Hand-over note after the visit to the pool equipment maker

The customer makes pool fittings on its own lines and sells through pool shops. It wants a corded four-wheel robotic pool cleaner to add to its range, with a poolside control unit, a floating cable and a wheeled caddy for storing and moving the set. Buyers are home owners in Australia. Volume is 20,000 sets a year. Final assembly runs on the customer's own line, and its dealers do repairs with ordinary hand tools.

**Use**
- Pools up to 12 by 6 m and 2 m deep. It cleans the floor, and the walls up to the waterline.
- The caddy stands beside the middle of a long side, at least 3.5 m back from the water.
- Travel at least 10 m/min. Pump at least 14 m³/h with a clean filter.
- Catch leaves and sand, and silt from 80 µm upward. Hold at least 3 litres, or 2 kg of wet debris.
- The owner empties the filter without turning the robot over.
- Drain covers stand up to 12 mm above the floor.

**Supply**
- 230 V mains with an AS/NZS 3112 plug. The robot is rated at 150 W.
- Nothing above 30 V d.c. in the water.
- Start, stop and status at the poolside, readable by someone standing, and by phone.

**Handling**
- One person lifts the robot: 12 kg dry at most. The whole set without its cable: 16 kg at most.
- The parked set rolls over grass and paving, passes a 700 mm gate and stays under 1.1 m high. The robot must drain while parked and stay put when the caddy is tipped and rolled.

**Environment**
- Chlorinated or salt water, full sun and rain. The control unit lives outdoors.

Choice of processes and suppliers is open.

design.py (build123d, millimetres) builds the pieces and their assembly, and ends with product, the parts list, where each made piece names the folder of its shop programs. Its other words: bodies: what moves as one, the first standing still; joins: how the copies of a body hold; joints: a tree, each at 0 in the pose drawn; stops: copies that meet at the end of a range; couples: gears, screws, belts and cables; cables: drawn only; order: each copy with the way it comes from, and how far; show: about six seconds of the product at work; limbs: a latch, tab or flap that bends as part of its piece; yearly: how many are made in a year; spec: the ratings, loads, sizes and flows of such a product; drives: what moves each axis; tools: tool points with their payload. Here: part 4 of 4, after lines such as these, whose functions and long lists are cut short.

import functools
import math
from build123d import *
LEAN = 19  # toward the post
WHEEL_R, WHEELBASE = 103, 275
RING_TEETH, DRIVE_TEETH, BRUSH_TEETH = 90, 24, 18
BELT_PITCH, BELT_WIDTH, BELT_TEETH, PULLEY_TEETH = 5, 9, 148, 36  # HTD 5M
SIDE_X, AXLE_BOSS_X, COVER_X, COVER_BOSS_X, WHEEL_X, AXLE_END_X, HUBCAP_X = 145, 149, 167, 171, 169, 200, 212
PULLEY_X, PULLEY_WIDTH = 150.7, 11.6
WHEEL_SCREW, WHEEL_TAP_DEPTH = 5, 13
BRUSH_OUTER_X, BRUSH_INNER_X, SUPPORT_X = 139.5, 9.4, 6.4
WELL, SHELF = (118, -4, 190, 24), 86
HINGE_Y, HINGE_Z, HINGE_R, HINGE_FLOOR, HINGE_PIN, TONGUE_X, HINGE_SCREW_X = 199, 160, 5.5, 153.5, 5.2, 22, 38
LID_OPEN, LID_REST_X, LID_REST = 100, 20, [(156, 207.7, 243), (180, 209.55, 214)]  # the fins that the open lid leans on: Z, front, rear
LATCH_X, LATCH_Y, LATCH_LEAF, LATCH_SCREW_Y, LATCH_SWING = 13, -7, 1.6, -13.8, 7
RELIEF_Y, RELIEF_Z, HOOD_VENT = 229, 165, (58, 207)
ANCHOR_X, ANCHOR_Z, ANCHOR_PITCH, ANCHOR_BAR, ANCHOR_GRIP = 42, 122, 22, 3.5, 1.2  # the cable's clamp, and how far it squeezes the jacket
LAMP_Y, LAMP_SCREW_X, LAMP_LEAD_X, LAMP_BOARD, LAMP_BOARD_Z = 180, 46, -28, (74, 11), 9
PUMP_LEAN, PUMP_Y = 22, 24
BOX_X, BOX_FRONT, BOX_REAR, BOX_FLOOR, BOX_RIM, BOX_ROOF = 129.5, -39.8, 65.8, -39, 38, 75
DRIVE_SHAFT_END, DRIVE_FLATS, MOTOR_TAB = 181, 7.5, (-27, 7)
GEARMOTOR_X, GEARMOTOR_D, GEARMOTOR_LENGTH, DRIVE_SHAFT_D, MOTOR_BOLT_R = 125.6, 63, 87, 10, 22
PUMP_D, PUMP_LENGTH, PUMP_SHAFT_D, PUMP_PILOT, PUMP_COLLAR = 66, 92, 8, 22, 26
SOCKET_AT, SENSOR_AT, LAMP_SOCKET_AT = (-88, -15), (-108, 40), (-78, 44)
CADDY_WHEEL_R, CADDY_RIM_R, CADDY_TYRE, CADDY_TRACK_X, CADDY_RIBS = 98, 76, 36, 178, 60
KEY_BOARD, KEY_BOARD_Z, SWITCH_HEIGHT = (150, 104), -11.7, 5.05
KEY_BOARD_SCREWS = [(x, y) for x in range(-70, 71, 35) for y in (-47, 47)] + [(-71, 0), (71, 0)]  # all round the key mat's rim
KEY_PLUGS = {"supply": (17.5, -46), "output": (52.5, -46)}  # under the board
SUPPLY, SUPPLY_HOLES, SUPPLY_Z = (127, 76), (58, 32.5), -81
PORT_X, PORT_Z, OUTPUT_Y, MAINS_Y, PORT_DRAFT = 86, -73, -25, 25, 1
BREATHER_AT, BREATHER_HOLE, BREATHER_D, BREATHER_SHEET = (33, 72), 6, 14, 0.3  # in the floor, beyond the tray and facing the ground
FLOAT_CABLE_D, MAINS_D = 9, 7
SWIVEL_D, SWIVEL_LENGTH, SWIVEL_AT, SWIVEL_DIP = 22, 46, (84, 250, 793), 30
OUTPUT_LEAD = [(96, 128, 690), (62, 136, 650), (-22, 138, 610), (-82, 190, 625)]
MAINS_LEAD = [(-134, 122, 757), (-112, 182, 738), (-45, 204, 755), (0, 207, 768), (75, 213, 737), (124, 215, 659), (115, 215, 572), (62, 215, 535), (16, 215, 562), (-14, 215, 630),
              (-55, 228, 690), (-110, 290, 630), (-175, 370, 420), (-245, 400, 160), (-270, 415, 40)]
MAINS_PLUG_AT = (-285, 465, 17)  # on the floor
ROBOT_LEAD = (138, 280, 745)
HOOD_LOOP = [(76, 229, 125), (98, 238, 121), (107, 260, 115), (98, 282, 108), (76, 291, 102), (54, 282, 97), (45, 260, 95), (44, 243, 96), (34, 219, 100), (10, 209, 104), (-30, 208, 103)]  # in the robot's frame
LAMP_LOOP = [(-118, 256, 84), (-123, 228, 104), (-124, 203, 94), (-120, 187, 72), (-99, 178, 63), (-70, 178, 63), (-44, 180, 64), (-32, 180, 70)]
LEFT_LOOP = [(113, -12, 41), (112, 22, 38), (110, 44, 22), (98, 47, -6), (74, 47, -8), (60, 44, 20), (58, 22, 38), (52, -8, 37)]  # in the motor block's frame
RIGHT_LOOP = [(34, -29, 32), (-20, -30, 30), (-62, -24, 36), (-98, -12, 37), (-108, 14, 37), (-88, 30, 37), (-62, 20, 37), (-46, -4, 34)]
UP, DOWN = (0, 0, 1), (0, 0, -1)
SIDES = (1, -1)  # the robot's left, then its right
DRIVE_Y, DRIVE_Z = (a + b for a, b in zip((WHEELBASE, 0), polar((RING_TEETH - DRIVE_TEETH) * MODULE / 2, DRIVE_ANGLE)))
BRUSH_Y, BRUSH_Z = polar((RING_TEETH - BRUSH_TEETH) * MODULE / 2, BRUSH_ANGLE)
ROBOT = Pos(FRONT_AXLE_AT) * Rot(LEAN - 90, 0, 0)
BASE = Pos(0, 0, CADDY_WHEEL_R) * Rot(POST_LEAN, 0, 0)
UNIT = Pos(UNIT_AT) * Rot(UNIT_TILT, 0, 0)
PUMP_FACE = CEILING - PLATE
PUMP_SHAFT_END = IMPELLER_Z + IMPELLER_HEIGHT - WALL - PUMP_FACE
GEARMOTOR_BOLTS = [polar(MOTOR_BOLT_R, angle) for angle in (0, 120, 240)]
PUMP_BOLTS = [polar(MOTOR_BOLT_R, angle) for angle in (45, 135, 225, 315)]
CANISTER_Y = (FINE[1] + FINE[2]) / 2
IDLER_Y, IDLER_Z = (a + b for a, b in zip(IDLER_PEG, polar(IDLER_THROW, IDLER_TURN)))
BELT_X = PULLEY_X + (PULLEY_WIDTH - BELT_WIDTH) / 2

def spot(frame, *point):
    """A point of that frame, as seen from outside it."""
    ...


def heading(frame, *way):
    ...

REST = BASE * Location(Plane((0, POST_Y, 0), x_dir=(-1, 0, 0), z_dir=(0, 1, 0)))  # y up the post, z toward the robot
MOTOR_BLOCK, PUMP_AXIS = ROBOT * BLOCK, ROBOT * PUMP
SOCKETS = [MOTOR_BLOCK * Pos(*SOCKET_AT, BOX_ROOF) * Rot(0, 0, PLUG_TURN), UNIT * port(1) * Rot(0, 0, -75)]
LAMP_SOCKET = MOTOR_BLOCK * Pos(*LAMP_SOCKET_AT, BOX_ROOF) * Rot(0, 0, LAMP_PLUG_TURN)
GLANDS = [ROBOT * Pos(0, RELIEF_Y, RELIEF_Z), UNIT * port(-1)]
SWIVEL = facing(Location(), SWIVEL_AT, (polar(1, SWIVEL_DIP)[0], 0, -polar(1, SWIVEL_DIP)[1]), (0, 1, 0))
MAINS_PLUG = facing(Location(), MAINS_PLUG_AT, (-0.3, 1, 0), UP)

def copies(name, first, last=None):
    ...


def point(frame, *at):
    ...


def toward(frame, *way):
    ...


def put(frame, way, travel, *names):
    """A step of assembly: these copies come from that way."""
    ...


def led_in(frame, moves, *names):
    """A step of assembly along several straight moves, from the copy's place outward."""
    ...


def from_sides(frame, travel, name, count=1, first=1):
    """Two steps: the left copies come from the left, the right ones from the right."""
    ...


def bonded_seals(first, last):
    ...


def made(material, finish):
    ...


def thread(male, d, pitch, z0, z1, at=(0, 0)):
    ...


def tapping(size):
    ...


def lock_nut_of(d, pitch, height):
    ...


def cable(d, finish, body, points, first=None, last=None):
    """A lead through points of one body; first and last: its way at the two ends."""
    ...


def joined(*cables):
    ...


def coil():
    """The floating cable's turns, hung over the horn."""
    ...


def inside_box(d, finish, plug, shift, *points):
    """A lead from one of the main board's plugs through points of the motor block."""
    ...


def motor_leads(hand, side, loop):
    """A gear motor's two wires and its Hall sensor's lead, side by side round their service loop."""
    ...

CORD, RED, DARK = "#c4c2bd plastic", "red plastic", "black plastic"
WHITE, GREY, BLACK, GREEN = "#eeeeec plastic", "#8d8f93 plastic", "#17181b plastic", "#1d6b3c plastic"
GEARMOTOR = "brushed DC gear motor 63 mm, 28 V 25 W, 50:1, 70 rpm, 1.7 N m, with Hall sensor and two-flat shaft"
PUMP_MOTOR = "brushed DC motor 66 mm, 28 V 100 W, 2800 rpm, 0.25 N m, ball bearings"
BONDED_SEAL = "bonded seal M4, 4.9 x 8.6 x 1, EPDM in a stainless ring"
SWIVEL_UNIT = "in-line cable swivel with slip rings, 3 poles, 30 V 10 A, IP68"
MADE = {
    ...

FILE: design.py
    "Motor box": made("PP-GF30", "#2c2e32 plastic"), "Motor lid": made("PP-GF30", "#2c2e32 plastic"), "Cable clamp": made("PP-GF30", BLACK),
    "Heat plate": made("aluminium 5052-H32", "aluminium"), "Thermal pad": made("silicone", "#8fa3b8 rubber"), "Main board": made("FR4", GREEN),
    "Impeller": made("PP-GF30", BLACK), "Flow guide": made("PP", BLACK),
    "Axle bush": made("acetal (POM)", WHITE), "Shaft bush": made("acetal (POM)", WHITE), "Idler hub": made("acetal (POM)", BLACK), "Idler": made("HDPE", WHITE),
    "Axle": {**made("stainless steel 316", "stainless steel"), "threads": [thread(False, WHEEL_SCREW, 0.8, AXLE_END_X - PULLEY_X, AXLE_END_X - PULLEY_X - WHEEL_TAP_DEPTH)]},
    "Pulley": made("acetal (POM)", WHITE), "Drive pinion": made("acetal (POM)", WHITE), "Wheel": made("acetal (POM)", BLACK), "Tyre": made("TPU", "black rubber"),
    "Hubcap": made("ASA", "#4a4d55 plastic"), "Brush support": made("acetal (POM)", WHITE), "Brush pinion": made("acetal (POM)", WHITE), "Brush core": made("PP", GREY),
    "Brush mat": made("TPE", "#85878c rubber"), "Brush cap": made("acetal (POM)", GREY),
    "Fine basket": made("PP", GREY), "Coarse basket": made("PP", GREY), "Fine side mesh": made("fabric", "white fabric"), "Fine end mesh": made("fabric", "white fabric"),
    "Coarse side mesh": made("fabric", "white fabric"), "Coarse end mesh": made("fabric", "white fabric"), "Inlet flap": made("silicone", "#3a3b40 rubber"),
    "Canister cover": made("PC", "clear")}
SCREWS = {"4.2x9.5": ["Rest screw"], "4.2x16": ["Loop screw", "Unit screw", "Float screw", "Cable clamp screw"], "4.8x50": ["Tray screw"],
          "2.9x13": ["Handle screw", "Board screw", "Drain screw", "Inlet screw"], "2.9x16": ["Support screw"],
          "4.2x13": ["Unit fixing screw", "Cover screw", "Panel screw", "Handle fixing screw", "Intake screw", "Hood screw", "Grille screw", "Box screw", "Mount screw", "Guide screw"],
          "2.9x9.5": ["Key board screw", "Supply screw", "Belly screw", "Hinge screw", "Latch screw", "Lamp screw"]}
STAINLESS = {"material": "stainless steel 316", "finish": "stainless steel"}
BOUGHT = {
    **{name: tapping(size) for size, names in SCREWS.items() for name in names},
    **{name: {"bought": f"{size} with locking patch", **STAINLESS} for name, size in (("Motor screw", "ISO7045 M4x12"), ("Impeller screw", "ISO7045 M4x12"), ("Wheel screw", "ISO7380 M5x16"))},
    "Post bolt": {"bought": "ISO7045 M5x50", **STAINLESS, "finish": "blackened steel"}, "Post nut": {"bought": "ISO7040 M5", **STAINLESS},
    "Brush pin": {"bought": "centre-knurled pin 8 x 40", **STAINLESS},
    "Post plug": {"bought": "ribbed tube plug for 32 x 1.5", "material": "LDPE", "finish": "black plastic"},
    "Unit washer": {"bought": "sealing washer 4 x 9 x 1, EPDM on a stainless back", "material": "rubber EPDM", "finish": "black rubber"},
    "Sealing washer": {"bought": BONDED_SEAL, **STAINLESS}, "Sealing lip": {"bought": BONDED_SEAL, "material": "rubber EPDM", "finish": "black rubber"},
    "Seam tape": {"bought": "self-adhesive closed-cell EPDM foam tape 6 x 4.5", "material": "foam", "finish": "black rubber"},
    "Breather": {"bought": f"self-adhesive vent patch {BREATHER_D} mm, ePTFE membrane on a polyester backing, IP67", "material": "PET", "finish": "white plastic"},
    "Lamp resin": {"bought": "polyurethane potting resin", "material": "resin", "finish": "black plastic"},
    "Float washer": {"bought": "large washer 4.3 x 12 x 1", **STAINLESS},
    "Push nut": {"bought": "push-on retaining clip for a 10 mm axle", "material": "stainless spring steel 301", "finish": "stainless steel", "grams": 0.5, "flexible": True},
    "Belt": {"bought": f"timing belt HTD 5M, {BELT_WIDTH} wide, endless, {BELT_TEETH * BELT_PITCH} long, {BELT_TEETH} teeth", "material": "TPU", "finish": "black rubber", "grams": 23, "flexible": True},
    "Drive seal": {"bought": "rotary shaft seal 10 x 22 x 7, type AS, nbr, stainless spring", "material": "rubber NBR", "finish": "black rubber", "grams": 4.6},
    "Pump seal": {"bought": "rotary shaft seal 8 x 19 x 7, type AS, nbr, stainless spring", "material": "rubber NBR", "finish": "black rubber", "grams": 3.6},
    "Box seal": {"bought": "O-ring 228 x 3, EPDM", "material": "rubber EPDM", "finish": "black rubber"},
    "Gearmotor": {"bought": GEARMOTOR, "material": "steel", "finish": "zinc steel", "grams": 810, "threads": [thread(False, 4, 0.7, 0, -8, at) for at in GEARMOTOR_BOLTS]},
    "Gearmotor shaft": {"bought": GEARMOTOR, **STAINLESS, "grams": 40},
    "Pump motor": {"bought": PUMP_MOTOR, "material": "steel", "finish": "zinc steel", "grams": 1070, "threads": [thread(False, 4, 0.7, 0, -8, at) for at in PUMP_BOLTS]},
    "Pump shaft": {"bought": PUMP_MOTOR, **STAINLESS, "grams": 30, "threads": [thread(False, 4, 0.7, PUMP_SHAFT_END, PUMP_SHAFT_END - 11)]},
    "Depth sensor": {"bought": "pressure sensor 0 to 2 bar, I2C, 3.3 V, M10 x 1 with face seal", **STAINLESS, "grams": 16, "threads": [thread(True, 10, 1, 0, -12)]},
    "Sensor nut": lock_nut_of(10, 1, 3), "Lamp socket nut": lock_nut_of(12, 1, 4.5), "Lock nut": lock_nut_of(16, 1.5, 5),
    "Mains gland": {"bought": "GLAND M16", "finish": "black plastic"},
    "Cable gland": {"bought": "cable gland M16 x 1.5 with spiral bend protection, cable 4.5 to 10 mm, nylon, IP68", "material": "PA6", "finish": "black plastic", "grams": 11,
                    "threads": [thread(True, 16, 1.5, 0, -8)]},
    "Lamp socket": {"bought": "keyed panel socket M12, 2 poles, 50 V 4 A, IP68, potted", "material": "PA6", "finish": "black plastic", "grams": 5,
                    "threads": [thread(True, 12, 1, 0, -10), thread(True, 12, 1, 3, 11)]},
    "Lamp plug": {"bought": "keyed angled cable plug M12, moulded on its lead, 2 poles, 50 V 4 A, IP68", "material": "PA6", "finish": "black plastic", "grams": 8, "threads": [thread(False, 12, 1, 4, 11)]},
    "Socket": {"bought": "keyed panel socket M16, 3 poles, 50 V 10 A, IP68", "material": "PA6", "finish": "black plastic", "grams": 12,
               "threads": [thread(True, 16, 1.5, 0, -11), thread(True, 16, 1.5, 3, 12)]},
    "Plug": {"bought": "keyed angled cable plug M16 with screw terminals, 3 poles, 50 V 10 A, IP68", "material": "PA6", "finish": "black plastic", "grams": 24, "threads": [thread(False, 16, 1.5, 4, 12)]},
    "Desiccant": {"bought": "silica gel bag 10 g", "material": "fabric", "finish": "white fabric", "grams": 10},

    "Power supply": {"bought": "open frame power supply 230 V to 28 V within 3%, 7.1 A, 200 W, 10 A peak, 94% efficient, class II, with fuse, filter and short-circuit cut-out",
                     "material": "FR4", "finish": GREEN, "grams": 370},
    "Radio module": {"bought": "Wi-Fi module 18 x 25.5 x 3.1, 3.3 V, with antenna, approved for Australia", "material": "FR4", "finish": GREEN, "grams": 3},
    "Mains plug": {"bought": "mains plug AS/NZS 3112, two pins, 230 V 10 A, moulded on its cord", "material": "PVC", "finish": "black plastic", "grams": 40},
    "Swivel": {"bought": SWIVEL_UNIT, "material": "acetal (POM)", "finish": "#3a3f48 plastic", "grams": 22},
    "Swivel rotor": {"bought": SWIVEL_UNIT, "material": "acetal (POM)", "finish": "#3a3f48 plastic", "grams": 14}}

HANDS, COVERS = ("left", "right"), ["Left cover-1", "Right cover-1"]
WHEELS = [f"{hand} {end} wheel" for hand in HANDS for end in ("front", "rear")]
BODIES = {
    "caddy": [],
    **{f"{hand} caddy wheel": [f"Caddy wheel-{k}", f"Caddy tyre-{k}", f"Caddy cap-{k}"] for k, hand in enumerate(HANDS, 1)},
    "swivel": ["Swivel rotor-1"],
    "robot": ["Chassis-1", "Left cover-1", "Right cover-1", *copies("Cover screw", 10), *copies("Belly screw", 4), "Bottom panel-1", *copies("Panel screw", 4), "Handle-1", "Handle cap-1",
              *copies("Handle screw", 4), *copies("Handle fixing screw", 4), "Intake comb-1", "Intake-1", *copies("Intake screw", 2), *copies("Drain flap", 2), *copies("Clamp strip", 2),
              *copies("Drain screw", 4), *copies("Float", 2), *copies("Float washer", 2), *copies("Float screw", 2), "Hood-1", *copies("Hood screw", 6), *copies("Hinge block", 2),
              *copies("Side float", 2), *copies("Shutter", 2), "Seam tape-1", "Lamp resin-1", "Cable clamp-1", *copies("Cable clamp screw", 2), *copies("Idler hub", 2),
              *copies("Hinge screw", 2), "Latch-1", "Latch screw-1", "Lamp lens-1", "Lamp board-1", *copies("Lamp screw", 2), "Grille-1", "Grille screw-1", "Motor box-1", "Motor lid-1", "Box seal-1",
              *copies("Box screw", 10), *copies("Mount screw", 4), *copies("Gearmotor", 2), *copies("Drive seal", 2), *copies("Sealing washer", 10), *copies("Sealing lip", 10),
              *copies("Motor screw", 10), "Desiccant-1", "Heat plate-1", "Thermal pad-1", "Main board-1", *copies("Board screw", 4), "Depth sensor-1", "Sensor nut-1", "Lamp socket-1", "Lamp socket nut-1",
              "Lamp plug-1", "Pump motor-1", "Pump seal-1", "Flow guide-1", *copies("Guide screw", 3), "Socket-1", "Plug-1", "Cable gland-1", "Lock nut-1", "Lock nut-3", *copies("Axle bush", 10),
              *copies("Shaft bush", 2), *copies("Belt", 2), "Brush support-1", "Support screw-1", "Brush pin-1"],
    **{wheel: [f"{name}-{k}" for name in ("Axle", "Pulley", "Wheel", "Tyre", "Hubcap", "Wheel screw")] for k, wheel in enumerate(WHEELS, 1)},
    **{f"{hand} motor shaft": [f"Gearmotor shaft-{k}", f"Drive pinion-{k}"] for k, hand in enumerate(HANDS, 1)},
    **{f"{hand} brush": [f"Brush {name}-{k}" for name in ("pinion", "core", "mat", "cap")] for k, hand in enumerate(HANDS, 1)},
    **{f"{hand} idler": [f"Idler-{k}"] for k, hand in enumerate(HANDS, 1)},
    "impeller": ["Pump shaft-1", "Impeller-1", "Impeller screw-1"],
    "lid": ["Lid-1", "Window-1"],
    "canister": ["Fine basket-1", "Neck seal-1", "Coarse basket-1", *(copy for name in MADE if name.endswith("mesh") for copy in copies(name, 2)), "Inlet flap-1", *copies("Clamp strip", 3, 4),
                 *copies("Inlet screw", 4), "Canister cover-1"]}


def axle_joint(name, on, frame, *at):
    return {"name": name, "type": "hinge", "on": on, "moves": name, "at": point(frame, *at), "axis": [1, 0, 0]}


LIFT_TILT, LIFT_OFF, LIFT_TRAVEL, LIFT_PIVOT = -28, 800, 1400, (250, 153)
JOINTS = [
    *(axle_joint(f"{hand} caddy wheel", "caddy", BASE, side * CADDY_TRACK_X, 0, 0) for hand, side in zip(HANDS, SIDES)),
    {"name": "swivel", "type": "hinge", "on": "caddy", "moves": "swivel", "at": point(SWIVEL, 0, 0, 0), "axis": toward(SWIVEL, *UP)},
    {"name": "lift", "type": "turn-slide", "on": "caddy", "moves": "robot", "at": [0, *LIFT_PIVOT], "axis": [0, 1, 0], "about": [1, 0, 0],
     "range": {"slide": [0, LIFT_TRAVEL], "turn": [LIFT_TILT, 90 - LEAN]}, "loose": True, "after": {"lift.turn": LIFT_TILT, "lift.slide": LIFT_OFF}},
    *(axle_joint(f"{hand} {name}", "robot", ROBOT, side * x, y, z) for hand, side in zip(HANDS, SIDES) for name, x, y, z in
      (("rear wheel", WHEEL_X, WHEELBASE, 0), ("front wheel", WHEEL_X, 0, 0), ("motor shaft", GEARMOTOR_X, DRIVE_Y, DRIVE_Z), ("brush", BRUSH_OUTER_X, BRUSH_Y, BRUSH_Z),
       ("idler", BELT_X, IDLER_Y, IDLER_Z))),
    {"name": "impeller", "type": "hinge", "on": "robot", "moves": "impeller", "at": point(PUMP_AXIS, 0, 0, PUMP_FACE), "axis": toward(PUMP_AXIS, *UP)},
    {"name": "lid", "type": "hinge", "on": "robot", "moves": "lid", "at": point(ROBOT, 0, HINGE_Y, HINGE_Z), "axis": [-1, 0, 0], "range": [0, LID_OPEN],
     "after": {"latch": LATCH_SWING}, "holds_by": ["Latch-1", "Lid-1"]},
    {"name": "canister", "type": "slide", "on": "robot", "moves": "canister", "at": point(ROBOT, 0, CANISTER_Y, SHELF), "axis": toward(ROBOT, *UP), "range": [0, 230],
     "comes_out": True, "after": {"latch": LATCH_SWING, "lid": LID_OPEN}, "holds_by": "hand"}]

ORDER = [
    {"group": "box lid", "steps": [
        {"put": ["Motor lid-1"]}, put(MOTOR_BLOCK, UP, 50, "Pump seal-1"), put(MOTOR_BLOCK, DOWN, 45, "Heat plate-1"), put(MOTOR_BLOCK, DOWN, 90, "Pump motor-1", "Pump shaft-1"),
        put(MOTOR_BLOCK, UP, 60, *bonded_seals(7, 10)), put(MOTOR_BLOCK, UP, 60, *copies("Motor screw", 7, 10)),
        put(MOTOR_BLOCK, DOWN, 100, "Thermal pad-1"), put(MOTOR_BLOCK, DOWN, 100, "Main board-1"), put(MOTOR_BLOCK, DOWN, 110, *copies("Board screw", 4)),
        put(MOTOR_BLOCK, UP, 60, "Socket-1", "Depth sensor-1", "Lamp socket-1"), put(MOTOR_BLOCK, DOWN, 100, "Lock nut-1", "Sensor nut-1", "Lamp socket nut-1")]},
    {"group": "motor block", "steps": [
        {"put": ["Motor box-1"]}, *from_sides(ROBOT, 60, "Drive seal"),
        *(led_in(MOTOR_BLOCK, [(-side * 58, 0, 0), (0, 0, 80)], f"Gearmotor-{k}", f"Gearmotor shaft-{k}") for k, side in enumerate(SIDES, 1)),
        *(put(ROBOT, (side, 0, 0), 60, *bonded_seals(first, first + 2)) for first, side in zip((1, 4), SIDES)), *from_sides(ROBOT, 70, "Motor screw", 3),
        # The motors' leads are long enough to be plugged in while the lid lies beside the box
        put(MOTOR_BLOCK, UP, 80, "Desiccant-1", "Box seal-1"), put(MOTOR_BLOCK, UP, 70, "@box lid"), put(MOTOR_BLOCK, UP, 100, *copies("Box screw", 10)),
        put(MOTOR_BLOCK, UP, 30, "Impeller-1"), put(MOTOR_BLOCK, UP, 20, "Impeller screw-1"), put(MOTOR_BLOCK, UP, 40, "Flow guide-1"),
        put(MOTOR_BLOCK, UP, 90, *copies("Guide screw", 3))]},
    *({"group": f"{hand} brush", "steps": [{"put": [f"Brush core-{k}"]}, {"put": [f"Brush mat-{k}"], "in_place": "wound"}, put(ROBOT, (-side, 0, 0), 20, f"Brush cap-{k}")]}
      for k, (hand, side) in enumerate(zip(HANDS, SIDES), 1)),
    {"group": "brush", "steps": [{"put": ["Brush support-1"]}, put(ROBOT, (1, 0, 0), 40, "Brush pin-1"), *(put(ROBOT, (side, 0, 0), 30, f"@{hand} brush") for hand, side in zip(HANDS, SIDES))]},
    {"group": "handle", "steps": [{"put": ["Handle-1"]}, put(ROBOT, UP, 20, "Handle cap-1"), put(ROBOT, DOWN, 25, *copies("Handle screw", 4))]},
    {"group": "lid", "steps": [{"put": ["Lid-1"]}, put(ROBOT, DOWN, 70, "Window-1"), *from_sides(ROBOT, 12, "Hinge block")]},
    {"group": "lamp", "steps": [{"put": ["Lamp lens-1"]}, put(ROBOT, DOWN, 10, "Lamp board-1"), {"put": ["Lamp resin-1"], "in_place": "poured"}]},
    {"group": "hood", "steps": [
        {"put": ["Hood-1"]}, put(ROBOT, UP, 90, "@lamp"), put(ROBOT, UP, 100, *copies("Lamp screw", 2)), put(ROBOT, UP, 20, "Cable gland-1"), put(ROBOT, DOWN, 110, "Lock nut-3"),
        put(ROBOT, DOWN, 80, "Cable clamp-1"), put(ROBOT, DOWN, 90, *copies("Cable clamp screw", 2)), put(ROBOT, UP, 90, "Latch-1"), put(ROBOT, UP, 100, "Latch screw-1")]},
    {"group": "coarse filter", "steps": [
        {"put": ["Coarse basket-1"]},
        *(led_in(ROBOT, [move, (0, 0, 160)], f"Coarse {name} mesh-{k}") for name, moves in (("side", ((0, 2, 0), (0, -2, 0))), ("end", ((-2, 0, 0), (2, 0, 0)))) for k, move in enumerate(moves, 1)),
        put(ROBOT, UP, 140, "Inlet flap-1"), put(ROBOT, UP, 140, *copies("Clamp strip", 3, 4)), put(ROBOT, UP, 145, *copies("Inlet screw", 4))]},
    {"group": "canister", "steps": [
        {"put": ["Fine basket-1"]},
        *(led_in(ROBOT, [move, (0, 0, 160)], f"Fine {name} mesh-{k}") for name, moves in (("side", ((0, 2, 0), (0, -2, 0))), ("end", ((-2, 0, 0), (2, 0, 0)))) for k, move in enumerate(moves, 1)),
        put(ROBOT, DOWN, 10, "Neck seal-1"), put(ROBOT, UP, 160, "@coarse filter"), put(ROBOT, UP, 25, "Canister cover-1")]},
    *({"group": wheel, "steps": [{"put": [f"Wheel-{k}"]}, put(ROBOT, (1 if k < 3 else -1, 0, 0), 50, f"Tyre-{k}"), put(ROBOT, (1 if k < 3 else -1, 0, 0), 40, f"Hubcap-{k}")]}
      for k, wheel in enumerate(WHEELS, 1)),
    *({"group": f"{hand} cover", "steps": [{"put": [f"{hand.title()} cover-1"]}, put(ROBOT, (-side, 0, 0), 35, *copies("Axle bush", 5 + 2 * k, 6 + 2 * k))]}
      for k, (hand, side) in enumerate(zip(HANDS, SIDES))),
    {"group": "robot", "steps": [
        {"put": ["Chassis-1"]}, put(ROBOT, UP, 190, "Intake comb-1"), put(ROBOT, UP, 190, "Intake-1"), put(ROBOT, UP, 190, *copies("Intake screw", 2)),
        put(ROBOT, UP, 200, "@motor block"), *from_sides(ROBOT, 50, "Mount screw", 2), put(ROBOT, UP, 120, *copies("Shutter", 2)),
        *(led_in(ROBOT, [(-side * 3, 0, 0), (0, 0, 160)], f"Side float-{k}") for k, side in enumerate(SIDES, 1)), {"put": ["Seam tape-1"], "in_place": "wound"},
        put(ROBOT, UP, 160, *copies("Float", 2)), put(ROBOT, UP, 160, *copies("Float washer", 2)), put(ROBOT, UP, 170, *copies("Float screw", 2)),
        put(ROBOT, DOWN, 100, "@brush"), put(ROBOT, DOWN, 40, "Support screw-1"), put(ROBOT, UP, 70, "@handle"), *from_sides(ROBOT, 50, "Handle fixing screw", 2),
        *from_sides(ROBOT, 40, "Drain flap"), *from_sides(ROBOT, 40, "Clamp strip"), *from_sides(ROBOT, 40, "Drain screw", 2),
        *from_sides(ROBOT, 45, "Axle bush", 2), *from_sides(ROBOT, 45, "Axle", 2),
        # On each side: the rear pulley, the belt, still slack, the front pulley, whose flange shuts it in, and the idler that tightens it
        *(put(ROBOT, (side, 0, 0), 55, name) for k, side in enumerate(SIDES, 1) for name in (f"Pulley-{2 * k}", f"Idler hub-{k}", f"Belt-{k}", f"Pulley-{2 * k - 1}", f"Idler-{k}")),
        *(put(ROBOT, (side, 0, 0), 60, f"@{hand} cover") for hand, side in zip(HANDS, SIDES)), *from_sides(ROBOT, 60, "Cover screw", 5), put(ROBOT, DOWN, 30, *copies("Belly screw", 4)),
        *from_sides(ROBOT, 45, "Shaft bush"), *from_sides(ROBOT, 45, "Axle bush", 1, 9), *from_sides(ROBOT, 35, "Drive pinion"), *from_sides(ROBOT, 85, "Brush pinion"),
        *(put(ROBOT, (1 if k < 2 else -1, 0, 0), 50, f"@{wheel}") for k, wheel in enumerate(WHEELS)), *from_sides(ROBOT, 30, "Wheel screw", 2),
        put(ROBOT, DOWN, 40, "Bottom panel-1"), put(ROBOT, DOWN, 40, *copies("Panel screw", 4)),
        put(MOTOR_BLOCK, UP, 100, "Plug-1", "Lamp plug-1"),  # on their long leads, while the hood is held above
        put(ROBOT, UP, 120, "@hood"), put(ROBOT, UP, 130, *copies("Hood screw", 6)), put(MOTOR_BLOCK, UP, 30, "Grille-1"), put(MOTOR_BLOCK, UP, 30, "Grille screw-1"),
        put(ROBOT, UP, 230, "@canister"), put(ROBOT, UP, 70, "@lid"), put(ROBOT, UP, 50, *copies("Hinge screw", 2))]},
    {"group": "key board", "steps": [{"put": ["Key board-1"]}, put(UNIT, DOWN, 10, "Radio module-1")]},
    {"group": "keypad", "steps": [
        {"put": ["Unit top-1"]}, put(UNIT, DOWN, 50, "Key mat-1"), put(UNIT, DOWN, 40, "@key board"), put(UNIT, DOWN, 50, *copies("Key board screw", len(KEY_BOARD_SCREWS))),
        put(UNIT, UP, 10, "Overlay-1"), put(UNIT, UP, 10, "Display lens-1")]},
    {"group": "control unit", "steps": [
        {"put": ["Unit back-1"]}, put(UNIT, UP, 60, "Breather-1"),
        put(UNIT, UP, 60, "Heat spreader-1"), put(UNIT, UP, 60, "Gap pad-1"), put(SOCKETS[1], UP, 35, "Socket-2"), put(GLANDS[1], UP, 30, "Mains gland-1"),
        led_in(UNIT, [(-16, 0, 0), (0, 0, 60)], "Lock nut-2"), led_in(UNIT, [(16, 0, 0), (0, 0, 60)], "Lock nut-4"),
        put(UNIT, UP, 55, "Power supply-1"), put(UNIT, UP, 60, *copies("Supply screw", 4)), put(UNIT, UP, 30, "Unit band-1"), put(UNIT, UP, 30, "@keypad"),
        put(UNIT, DOWN, 70, *copies("Unit washer", 4)), put(UNIT, DOWN, 80, *copies("Unit screw", 4))]},
    {"group": "head", "steps": [
        {"put": ["Tray-1"]}, put(UNIT, DOWN, 60, "Loop handle-1"), put(UNIT, DOWN, 40, *copies("Loop screw", 4)), put(UNIT, UP, 30, "@control unit"), put(UNIT, DOWN, 45, *copies("Unit fixing screw", 2))]},
    *({"group": f"{hand} caddy wheel", "steps": [{"put": [f"Caddy wheel-{k}"]}, put(BASE, (-side, 0, 0), 60, f"Caddy tyre-{k}")]} for k, (hand, side) in enumerate(zip(HANDS, SIDES), 1)),
    {"put": ["Caddy base-1"]}, put(BASE, (1, 0, 0), 430, "Caddy axle-1"), *(put(BASE, (side, 0, 0), 90, f"@{hand} caddy wheel") for hand, side in zip(HANDS, SIDES)),
    *from_sides(BASE, 45, "Push nut"), *from_sides(BASE, 45, "Caddy cap"),
    put(BASE, UP, 70, "Post-1"), put(UNIT, (0, 1, 0), 20, "Post plug-1"), put(BASE, (0, -1, 0), 70, "Post bolt-1"), put(BASE, (0, 1, 0), 30, "Post nut-1"), put(REST, UP, 30, "Post rest-1"), put(REST, UP, 70, *copies("Rest screw", 2)),
    put(UNIT, UP, 60, "@head"), put(UNIT, DOWN, 45, "Cable horn-1"), put(UNIT, DOWN, 80, *copies("Tray screw", 2)), put(SOCKETS[1], UP, 30, "Plug-2"),
    {"put": ["@robot"], "path": [[0, 32, 27], [0, 500, 0]]},
    {"put": ["Swivel-1", "Swivel rotor-1"], "from": [0, 0, 1], "travel": 200}, {"put": ["Mains plug-1"], "from": [0, 1, 0], "travel": 200}]

CLAMPED_Z = ANCHOR_Z + FLOAT_CABLE_D / 2 - ANCHOR_GRIP
in_unit = lambda *points: [spot(UNIT, *p) for p in points]
in_robot = lambda *points: [spot(ROBOT, *p) for p in points]
under_keys = lambda plug, shift=0: [(KEY_PLUGS[plug][0] + shift, KEY_PLUGS[plug][1], KEY_BOARD_Z - drop) for drop in (2, 24)]
CABLES = [
    cable(MAINS_D, "black rubber", "caddy", [spot(GLANDS[1], 0, 0, -10), spot(GLANDS[1], 0, 0, 25), *MAINS_LEAD, MAINS_PLUG_AT], last=heading(MAINS_PLUG, *UP)),
    *(cable(2.4, colour, "caddy", [spot(GLANDS[1], 0, 1.3 * k, -10), *in_unit((-67 - 2 * k, 20 - k, PORT_Z + 8), (-63 - 2 * k, 8 - 4 * k, SUPPLY_Z + 22), (-57, -4 * k, SUPPLY_Z + 12))],
            heading(GLANDS[1], *DOWN)) for k, colour in zip(SIDES, ("brown plastic", "blue plastic"))),
    *(cable(2.6, colour, "caddy", in_unit((57, 4 * k, SUPPLY_Z + 12), (55, 4 * k - 4, SUPPLY_Z + 30), (32 + 3 * k, -36, -48), *under_keys("supply", 2 * k)[::-1])) for k, colour in zip(SIDES, (RED, DARK))),
    cable(5, DARK, "caddy", [*in_unit(*under_keys("output"), (54, -41, -58), (60, -29, PORT_Z + 2)), spot(SOCKETS[1], 0, 0, -14)]),
    cable(FLOAT_CABLE_D, CORD, "caddy", [spot(SOCKETS[1], 24, 0, 25), *OUTPUT_LEAD, *coil(), spot(SWIVEL, 0, 0, -SWIVEL_LENGTH / 2)], heading(SOCKETS[1], 1, 0, 0), heading(SWIVEL, *UP)),
    joined(cable(FLOAT_CABLE_D, CORD, "caddy", [spot(SWIVEL, 0, 0, SWIVEL_LENGTH / 2), ROBOT_LEAD], heading(SWIVEL, *UP), (0.5, 0.45, -0.75)),
           cable(FLOAT_CABLE_D, CORD, "robot", [*(spot(GLANDS[0], *p) for p in ((16, -92, 122), (5, -34, 114), (1, -7, 88), (0, 0, 62), (0, 0, 56), (0, 0, -4), (0, 0, -10))),
                                                *in_robot((8.8, RELIEF_Y, CLAMPED_Z + 8.8), *((ANCHOR_X + x, RELIEF_Y, CLAMPED_Z) for x in (-12, -6, 10)), *HOOD_LOOP), spot(SOCKETS[0], 24, 0, 25)],
                 heading(ROBOT, -0.2, 0.97, -0.1), heading(SOCKETS[0], -1, 0, 0))),
    inside_box(5, DARK, "supply", 0, (52, -24, 47), (-40, -22, 48), (-76, -17, 47), (*SOCKET_AT, BOX_ROOF - 14)),
    *(inside_box(2.4, colour, "pump", 2 * k, (70, -17 + k, 38 + k), (24 + 7 * k, -17 + k, 39 + k), (k * MOTOR_TAB[1], PUMP_Y - PUMP_D / 2 - 4, PUMP_FACE - 30)) for k, colour in zip(SIDES, (RED, DARK))),
    *(lead for hand, side, loop in zip(HANDS, SIDES, (LEFT_LOOP, RIGHT_LOOP)) for lead in motor_leads(hand, side, loop)),
    inside_box(3, CORD, "sensor", 0, (75, 57, 45), (30, 60, 45), (-30, 60, 45), (-95, 48, 42), (*SENSOR_AT, 52), (*SENSOR_AT, BOX_ROOF - 12)),
    inside_box(3, DARK, "lamp", 0, (50, 57, 50), (20, 60, 51), (-25, 60, 51), (-55, 56, 45), (-72, 47, 48), (*LAMP_SOCKET_AT, BOX_ROOF - 13)),
    cable(4, DARK, "robot", [spot(LAMP_SOCKET, 17, 0, 19), *in_robot(*LAMP_LOOP, *((LAMP_LEAD_X, LAMP_Y, SHELF + z) for z in (-5, -2, LAMP_BOARD_Z)))], heading(LAMP_SOCKET, 1, 0, 0))]
RUN = 480
product = {
    "name": "Robotic pool cleaner with caddy",
    "yearly": 20000,
    "pieces": {**{name: {"folder": name.lower().replace(" ", "_"), **piece} for name, piece in MADE.items()}, **BOUGHT},
    "bodies": BODIES,
    "joins": [
        # A brush's cap and pinion are only push fits: the centre support and the wheel shut them in, and a hexagon carries the torque
        *([f"{a}-{k}", f"{b}-{k}", "press"] for k in (1, 2) for a, b in (("Caddy tyre", "Caddy wheel"), ("Caddy cap", "Caddy wheel"), ("Brush cap", "Brush core"), ("Brush pinion", "Brush core"))),
        *([f"Brush mat-{k}", f"Brush core-{k}", "snap"] for k in (1, 2)),
        *([f"Tyre-{k}", f"Wheel-{k}", "press"] for k in range(1, 5)), *([f"Drive seal-{k}", "Motor box-1", "press"] for k in (1, 2)), ["Pump seal-1", "Motor lid-1", "press"],
        *([f"Push nut-{k}", "Caddy axle-1", "press"] for k in (1, 2)), ["Brush pin-1", "Brush support-1", "press"], ["Post plug-1", "Post-1", "press"],
        ["Window-1", "Lid-1", "glue"], ["Lamp board-1", "Lamp lens-1", "glue"], ["Overlay-1", "Unit top-1", "glue"], ["Display lens-1", "Unit top-1", "glue"],
        ["Breather-1", "Unit back-1", "glue"],
        ["Radio module-1", "Key board-1", "glue"],  # soldered
        *([f"Axle bush-{k}", seat, "press"] for k, seat in enumerate(["Chassis-1"] * 4 + [COVERS[0]] * 2 + [COVERS[1]] * 2 + COVERS, 1)),
        *([f"Shaft bush-{k}", seat, "press"] for k, seat in enumerate(COVERS, 1)),
        ["Gap pad-1", "Heat spreader-1", "glue"], ["Lamp resin-1", "Lamp lens-1", "glue"], ["Neck seal-1", "Fine basket-1", "weld"], ["Seam tape-1", "Chassis-1", "glue"],
        *([f"{name}-{k}", other, "glue"] for k in (1, 2) for name, other in (("Side float", "Chassis-1"), ("Shutter", "Seam tape-1"))),
        ["Desiccant-1", "Motor box-1", "press"],  # the soft bag is only tucked into its nest, under the pump motor
        *([copy, name.split()[0] + " basket-1", "weld"] for name in MADE if name.endswith("mesh") for copy in copies(name, 2)), ["Canister cover-1", "Fine basket-1", "snap"]],
    "joints": JOINTS,
    "stops": [{"joint": "lid", "at": LID_OPEN, "between": ["Lid-1", "Hood-1"]}],
    "limbs": [{"name": "latch", "of": "Latch-1", "box": [[-LATCH_X - 1, LATCH_Y - 3, SHELF + 4], [LATCH_X + 1, LATCH_Y + 3, 125]], "at": point(ROBOT, 0, LATCH_Y - LATCH_LEAF, SHELF + 4),
               "axis": [1, 0, 0], "range": [0, LATCH_SWING]}],
    "couples": [couple for k, hand in enumerate(HANDS, 1) for couple in (
        {"follows": f"{hand} motor shaft", "drive": f"{hand} rear wheel", "ratio": RING_TEETH / DRIVE_TEETH, "between": [f"Drive pinion-{k}", f"Wheel-{2 * k}"]},
        {"follows": f"{hand} front wheel", "drive": f"{hand} rear wheel", "between": [f"Pulley-{2 * k - 1}", f"Pulley-{2 * k}"], "belt": f"Belt-{k}"},
        {"follows": f"{hand} idler", "drive": f"{hand} rear wheel", "between": [f"Idler-{k}", f"Pulley-{2 * k}"], "belt": f"Belt-{k}", "crossed": True},
        {"follows": f"{hand} brush", "drive": f"{hand} front wheel", "ratio": RING_TEETH / BRUSH_TEETH, "between": [f"Brush pinion-{k}", f"Wheel-{2 * k - 1}"]})],
    "drives": [*({"joint": f"{hand} rear wheel", "by": [f"Gearmotor-{k}", f"Gearmotor shaft-{k}"], "rated": 5.7, "peak": 8.4, "speed": 112} for k, hand in enumerate(HANDS, 1)),
               {"joint": "impeller", "by": ["Pump motor-1", "Pump shaft-1"], "rated": 0.25, "peak": 0.5, "speed": 16800}],
    "tools": [{"on": "Coarse basket-1", "at": point(ROBOT, 0, CANISTER_Y, 0), "payload_kg": 2}],  # a canister full of wet leaves and sand, an estimate
    # Rails: mains 230 V 1 A to the fused supply; 28 V, 7.1 A and 10 A peak, from it through the key board's 8 A fuse and output switch, the floating cable and the 10 A swivel
    # to the main board, which draws 5.4 A with all drives at their rating and 9.9 A with all at their peak;
    # 5 V 0.5 A and 3.3 V from a step-down converter and a regulator there, 3.3 V 0.5 A from a converter on the key board.
    # The power key opens the output switch, and so stops every drive.
    # Gear motors: a 3.6 A reversing bridge each, limited to 1.4 A, two wires; their Hall sensors: a three-core lead to a timer input. Pump motor: a low-side switch with shunt, 3.6 A,
    # limited to 7.1 A, two wires.
    # Depth sensor: four cores, I2C. Lamp strip: two cores, switched 28 V. The floating cable's third core carries the commands at 28 V,
    # pulled low from either end, so that the volt lost along the return core doesn't matter.
    "cables": CABLES,
    "order": ORDER,
    "show": [{"move": {"lift.turn": LIFT_TILT}, "seconds": 0.4}, {"move": {"lift.slide": LIFT_OFF}, "seconds": 0.8},
             {"move": {"lift.slide": LIFT_TRAVEL, "lift.turn": 90 - LEAN}, "seconds": 1}, {"light": True, "seconds": 0.3},
             {"move": {"lift.slide": LIFT_TRAVEL - RUN, **{f"{hand} rear wheel": round(math.degrees(RUN / WHEEL_R)) for hand in HANDS}, "impeller": -2880}, "seconds": 2.4, "steady": True},
             {"move": {"latch": LATCH_SWING}, "seconds": 0.2}, {"move": {"lid": LID_OPEN}, "seconds": 0.7}, {"move": {"canister": 230}, "seconds": 0.8}],
    "spec": {"grams": 14200, "volts": 230, "watts": 150}}  # 10 kg of robot; caddy and control unit are estimates
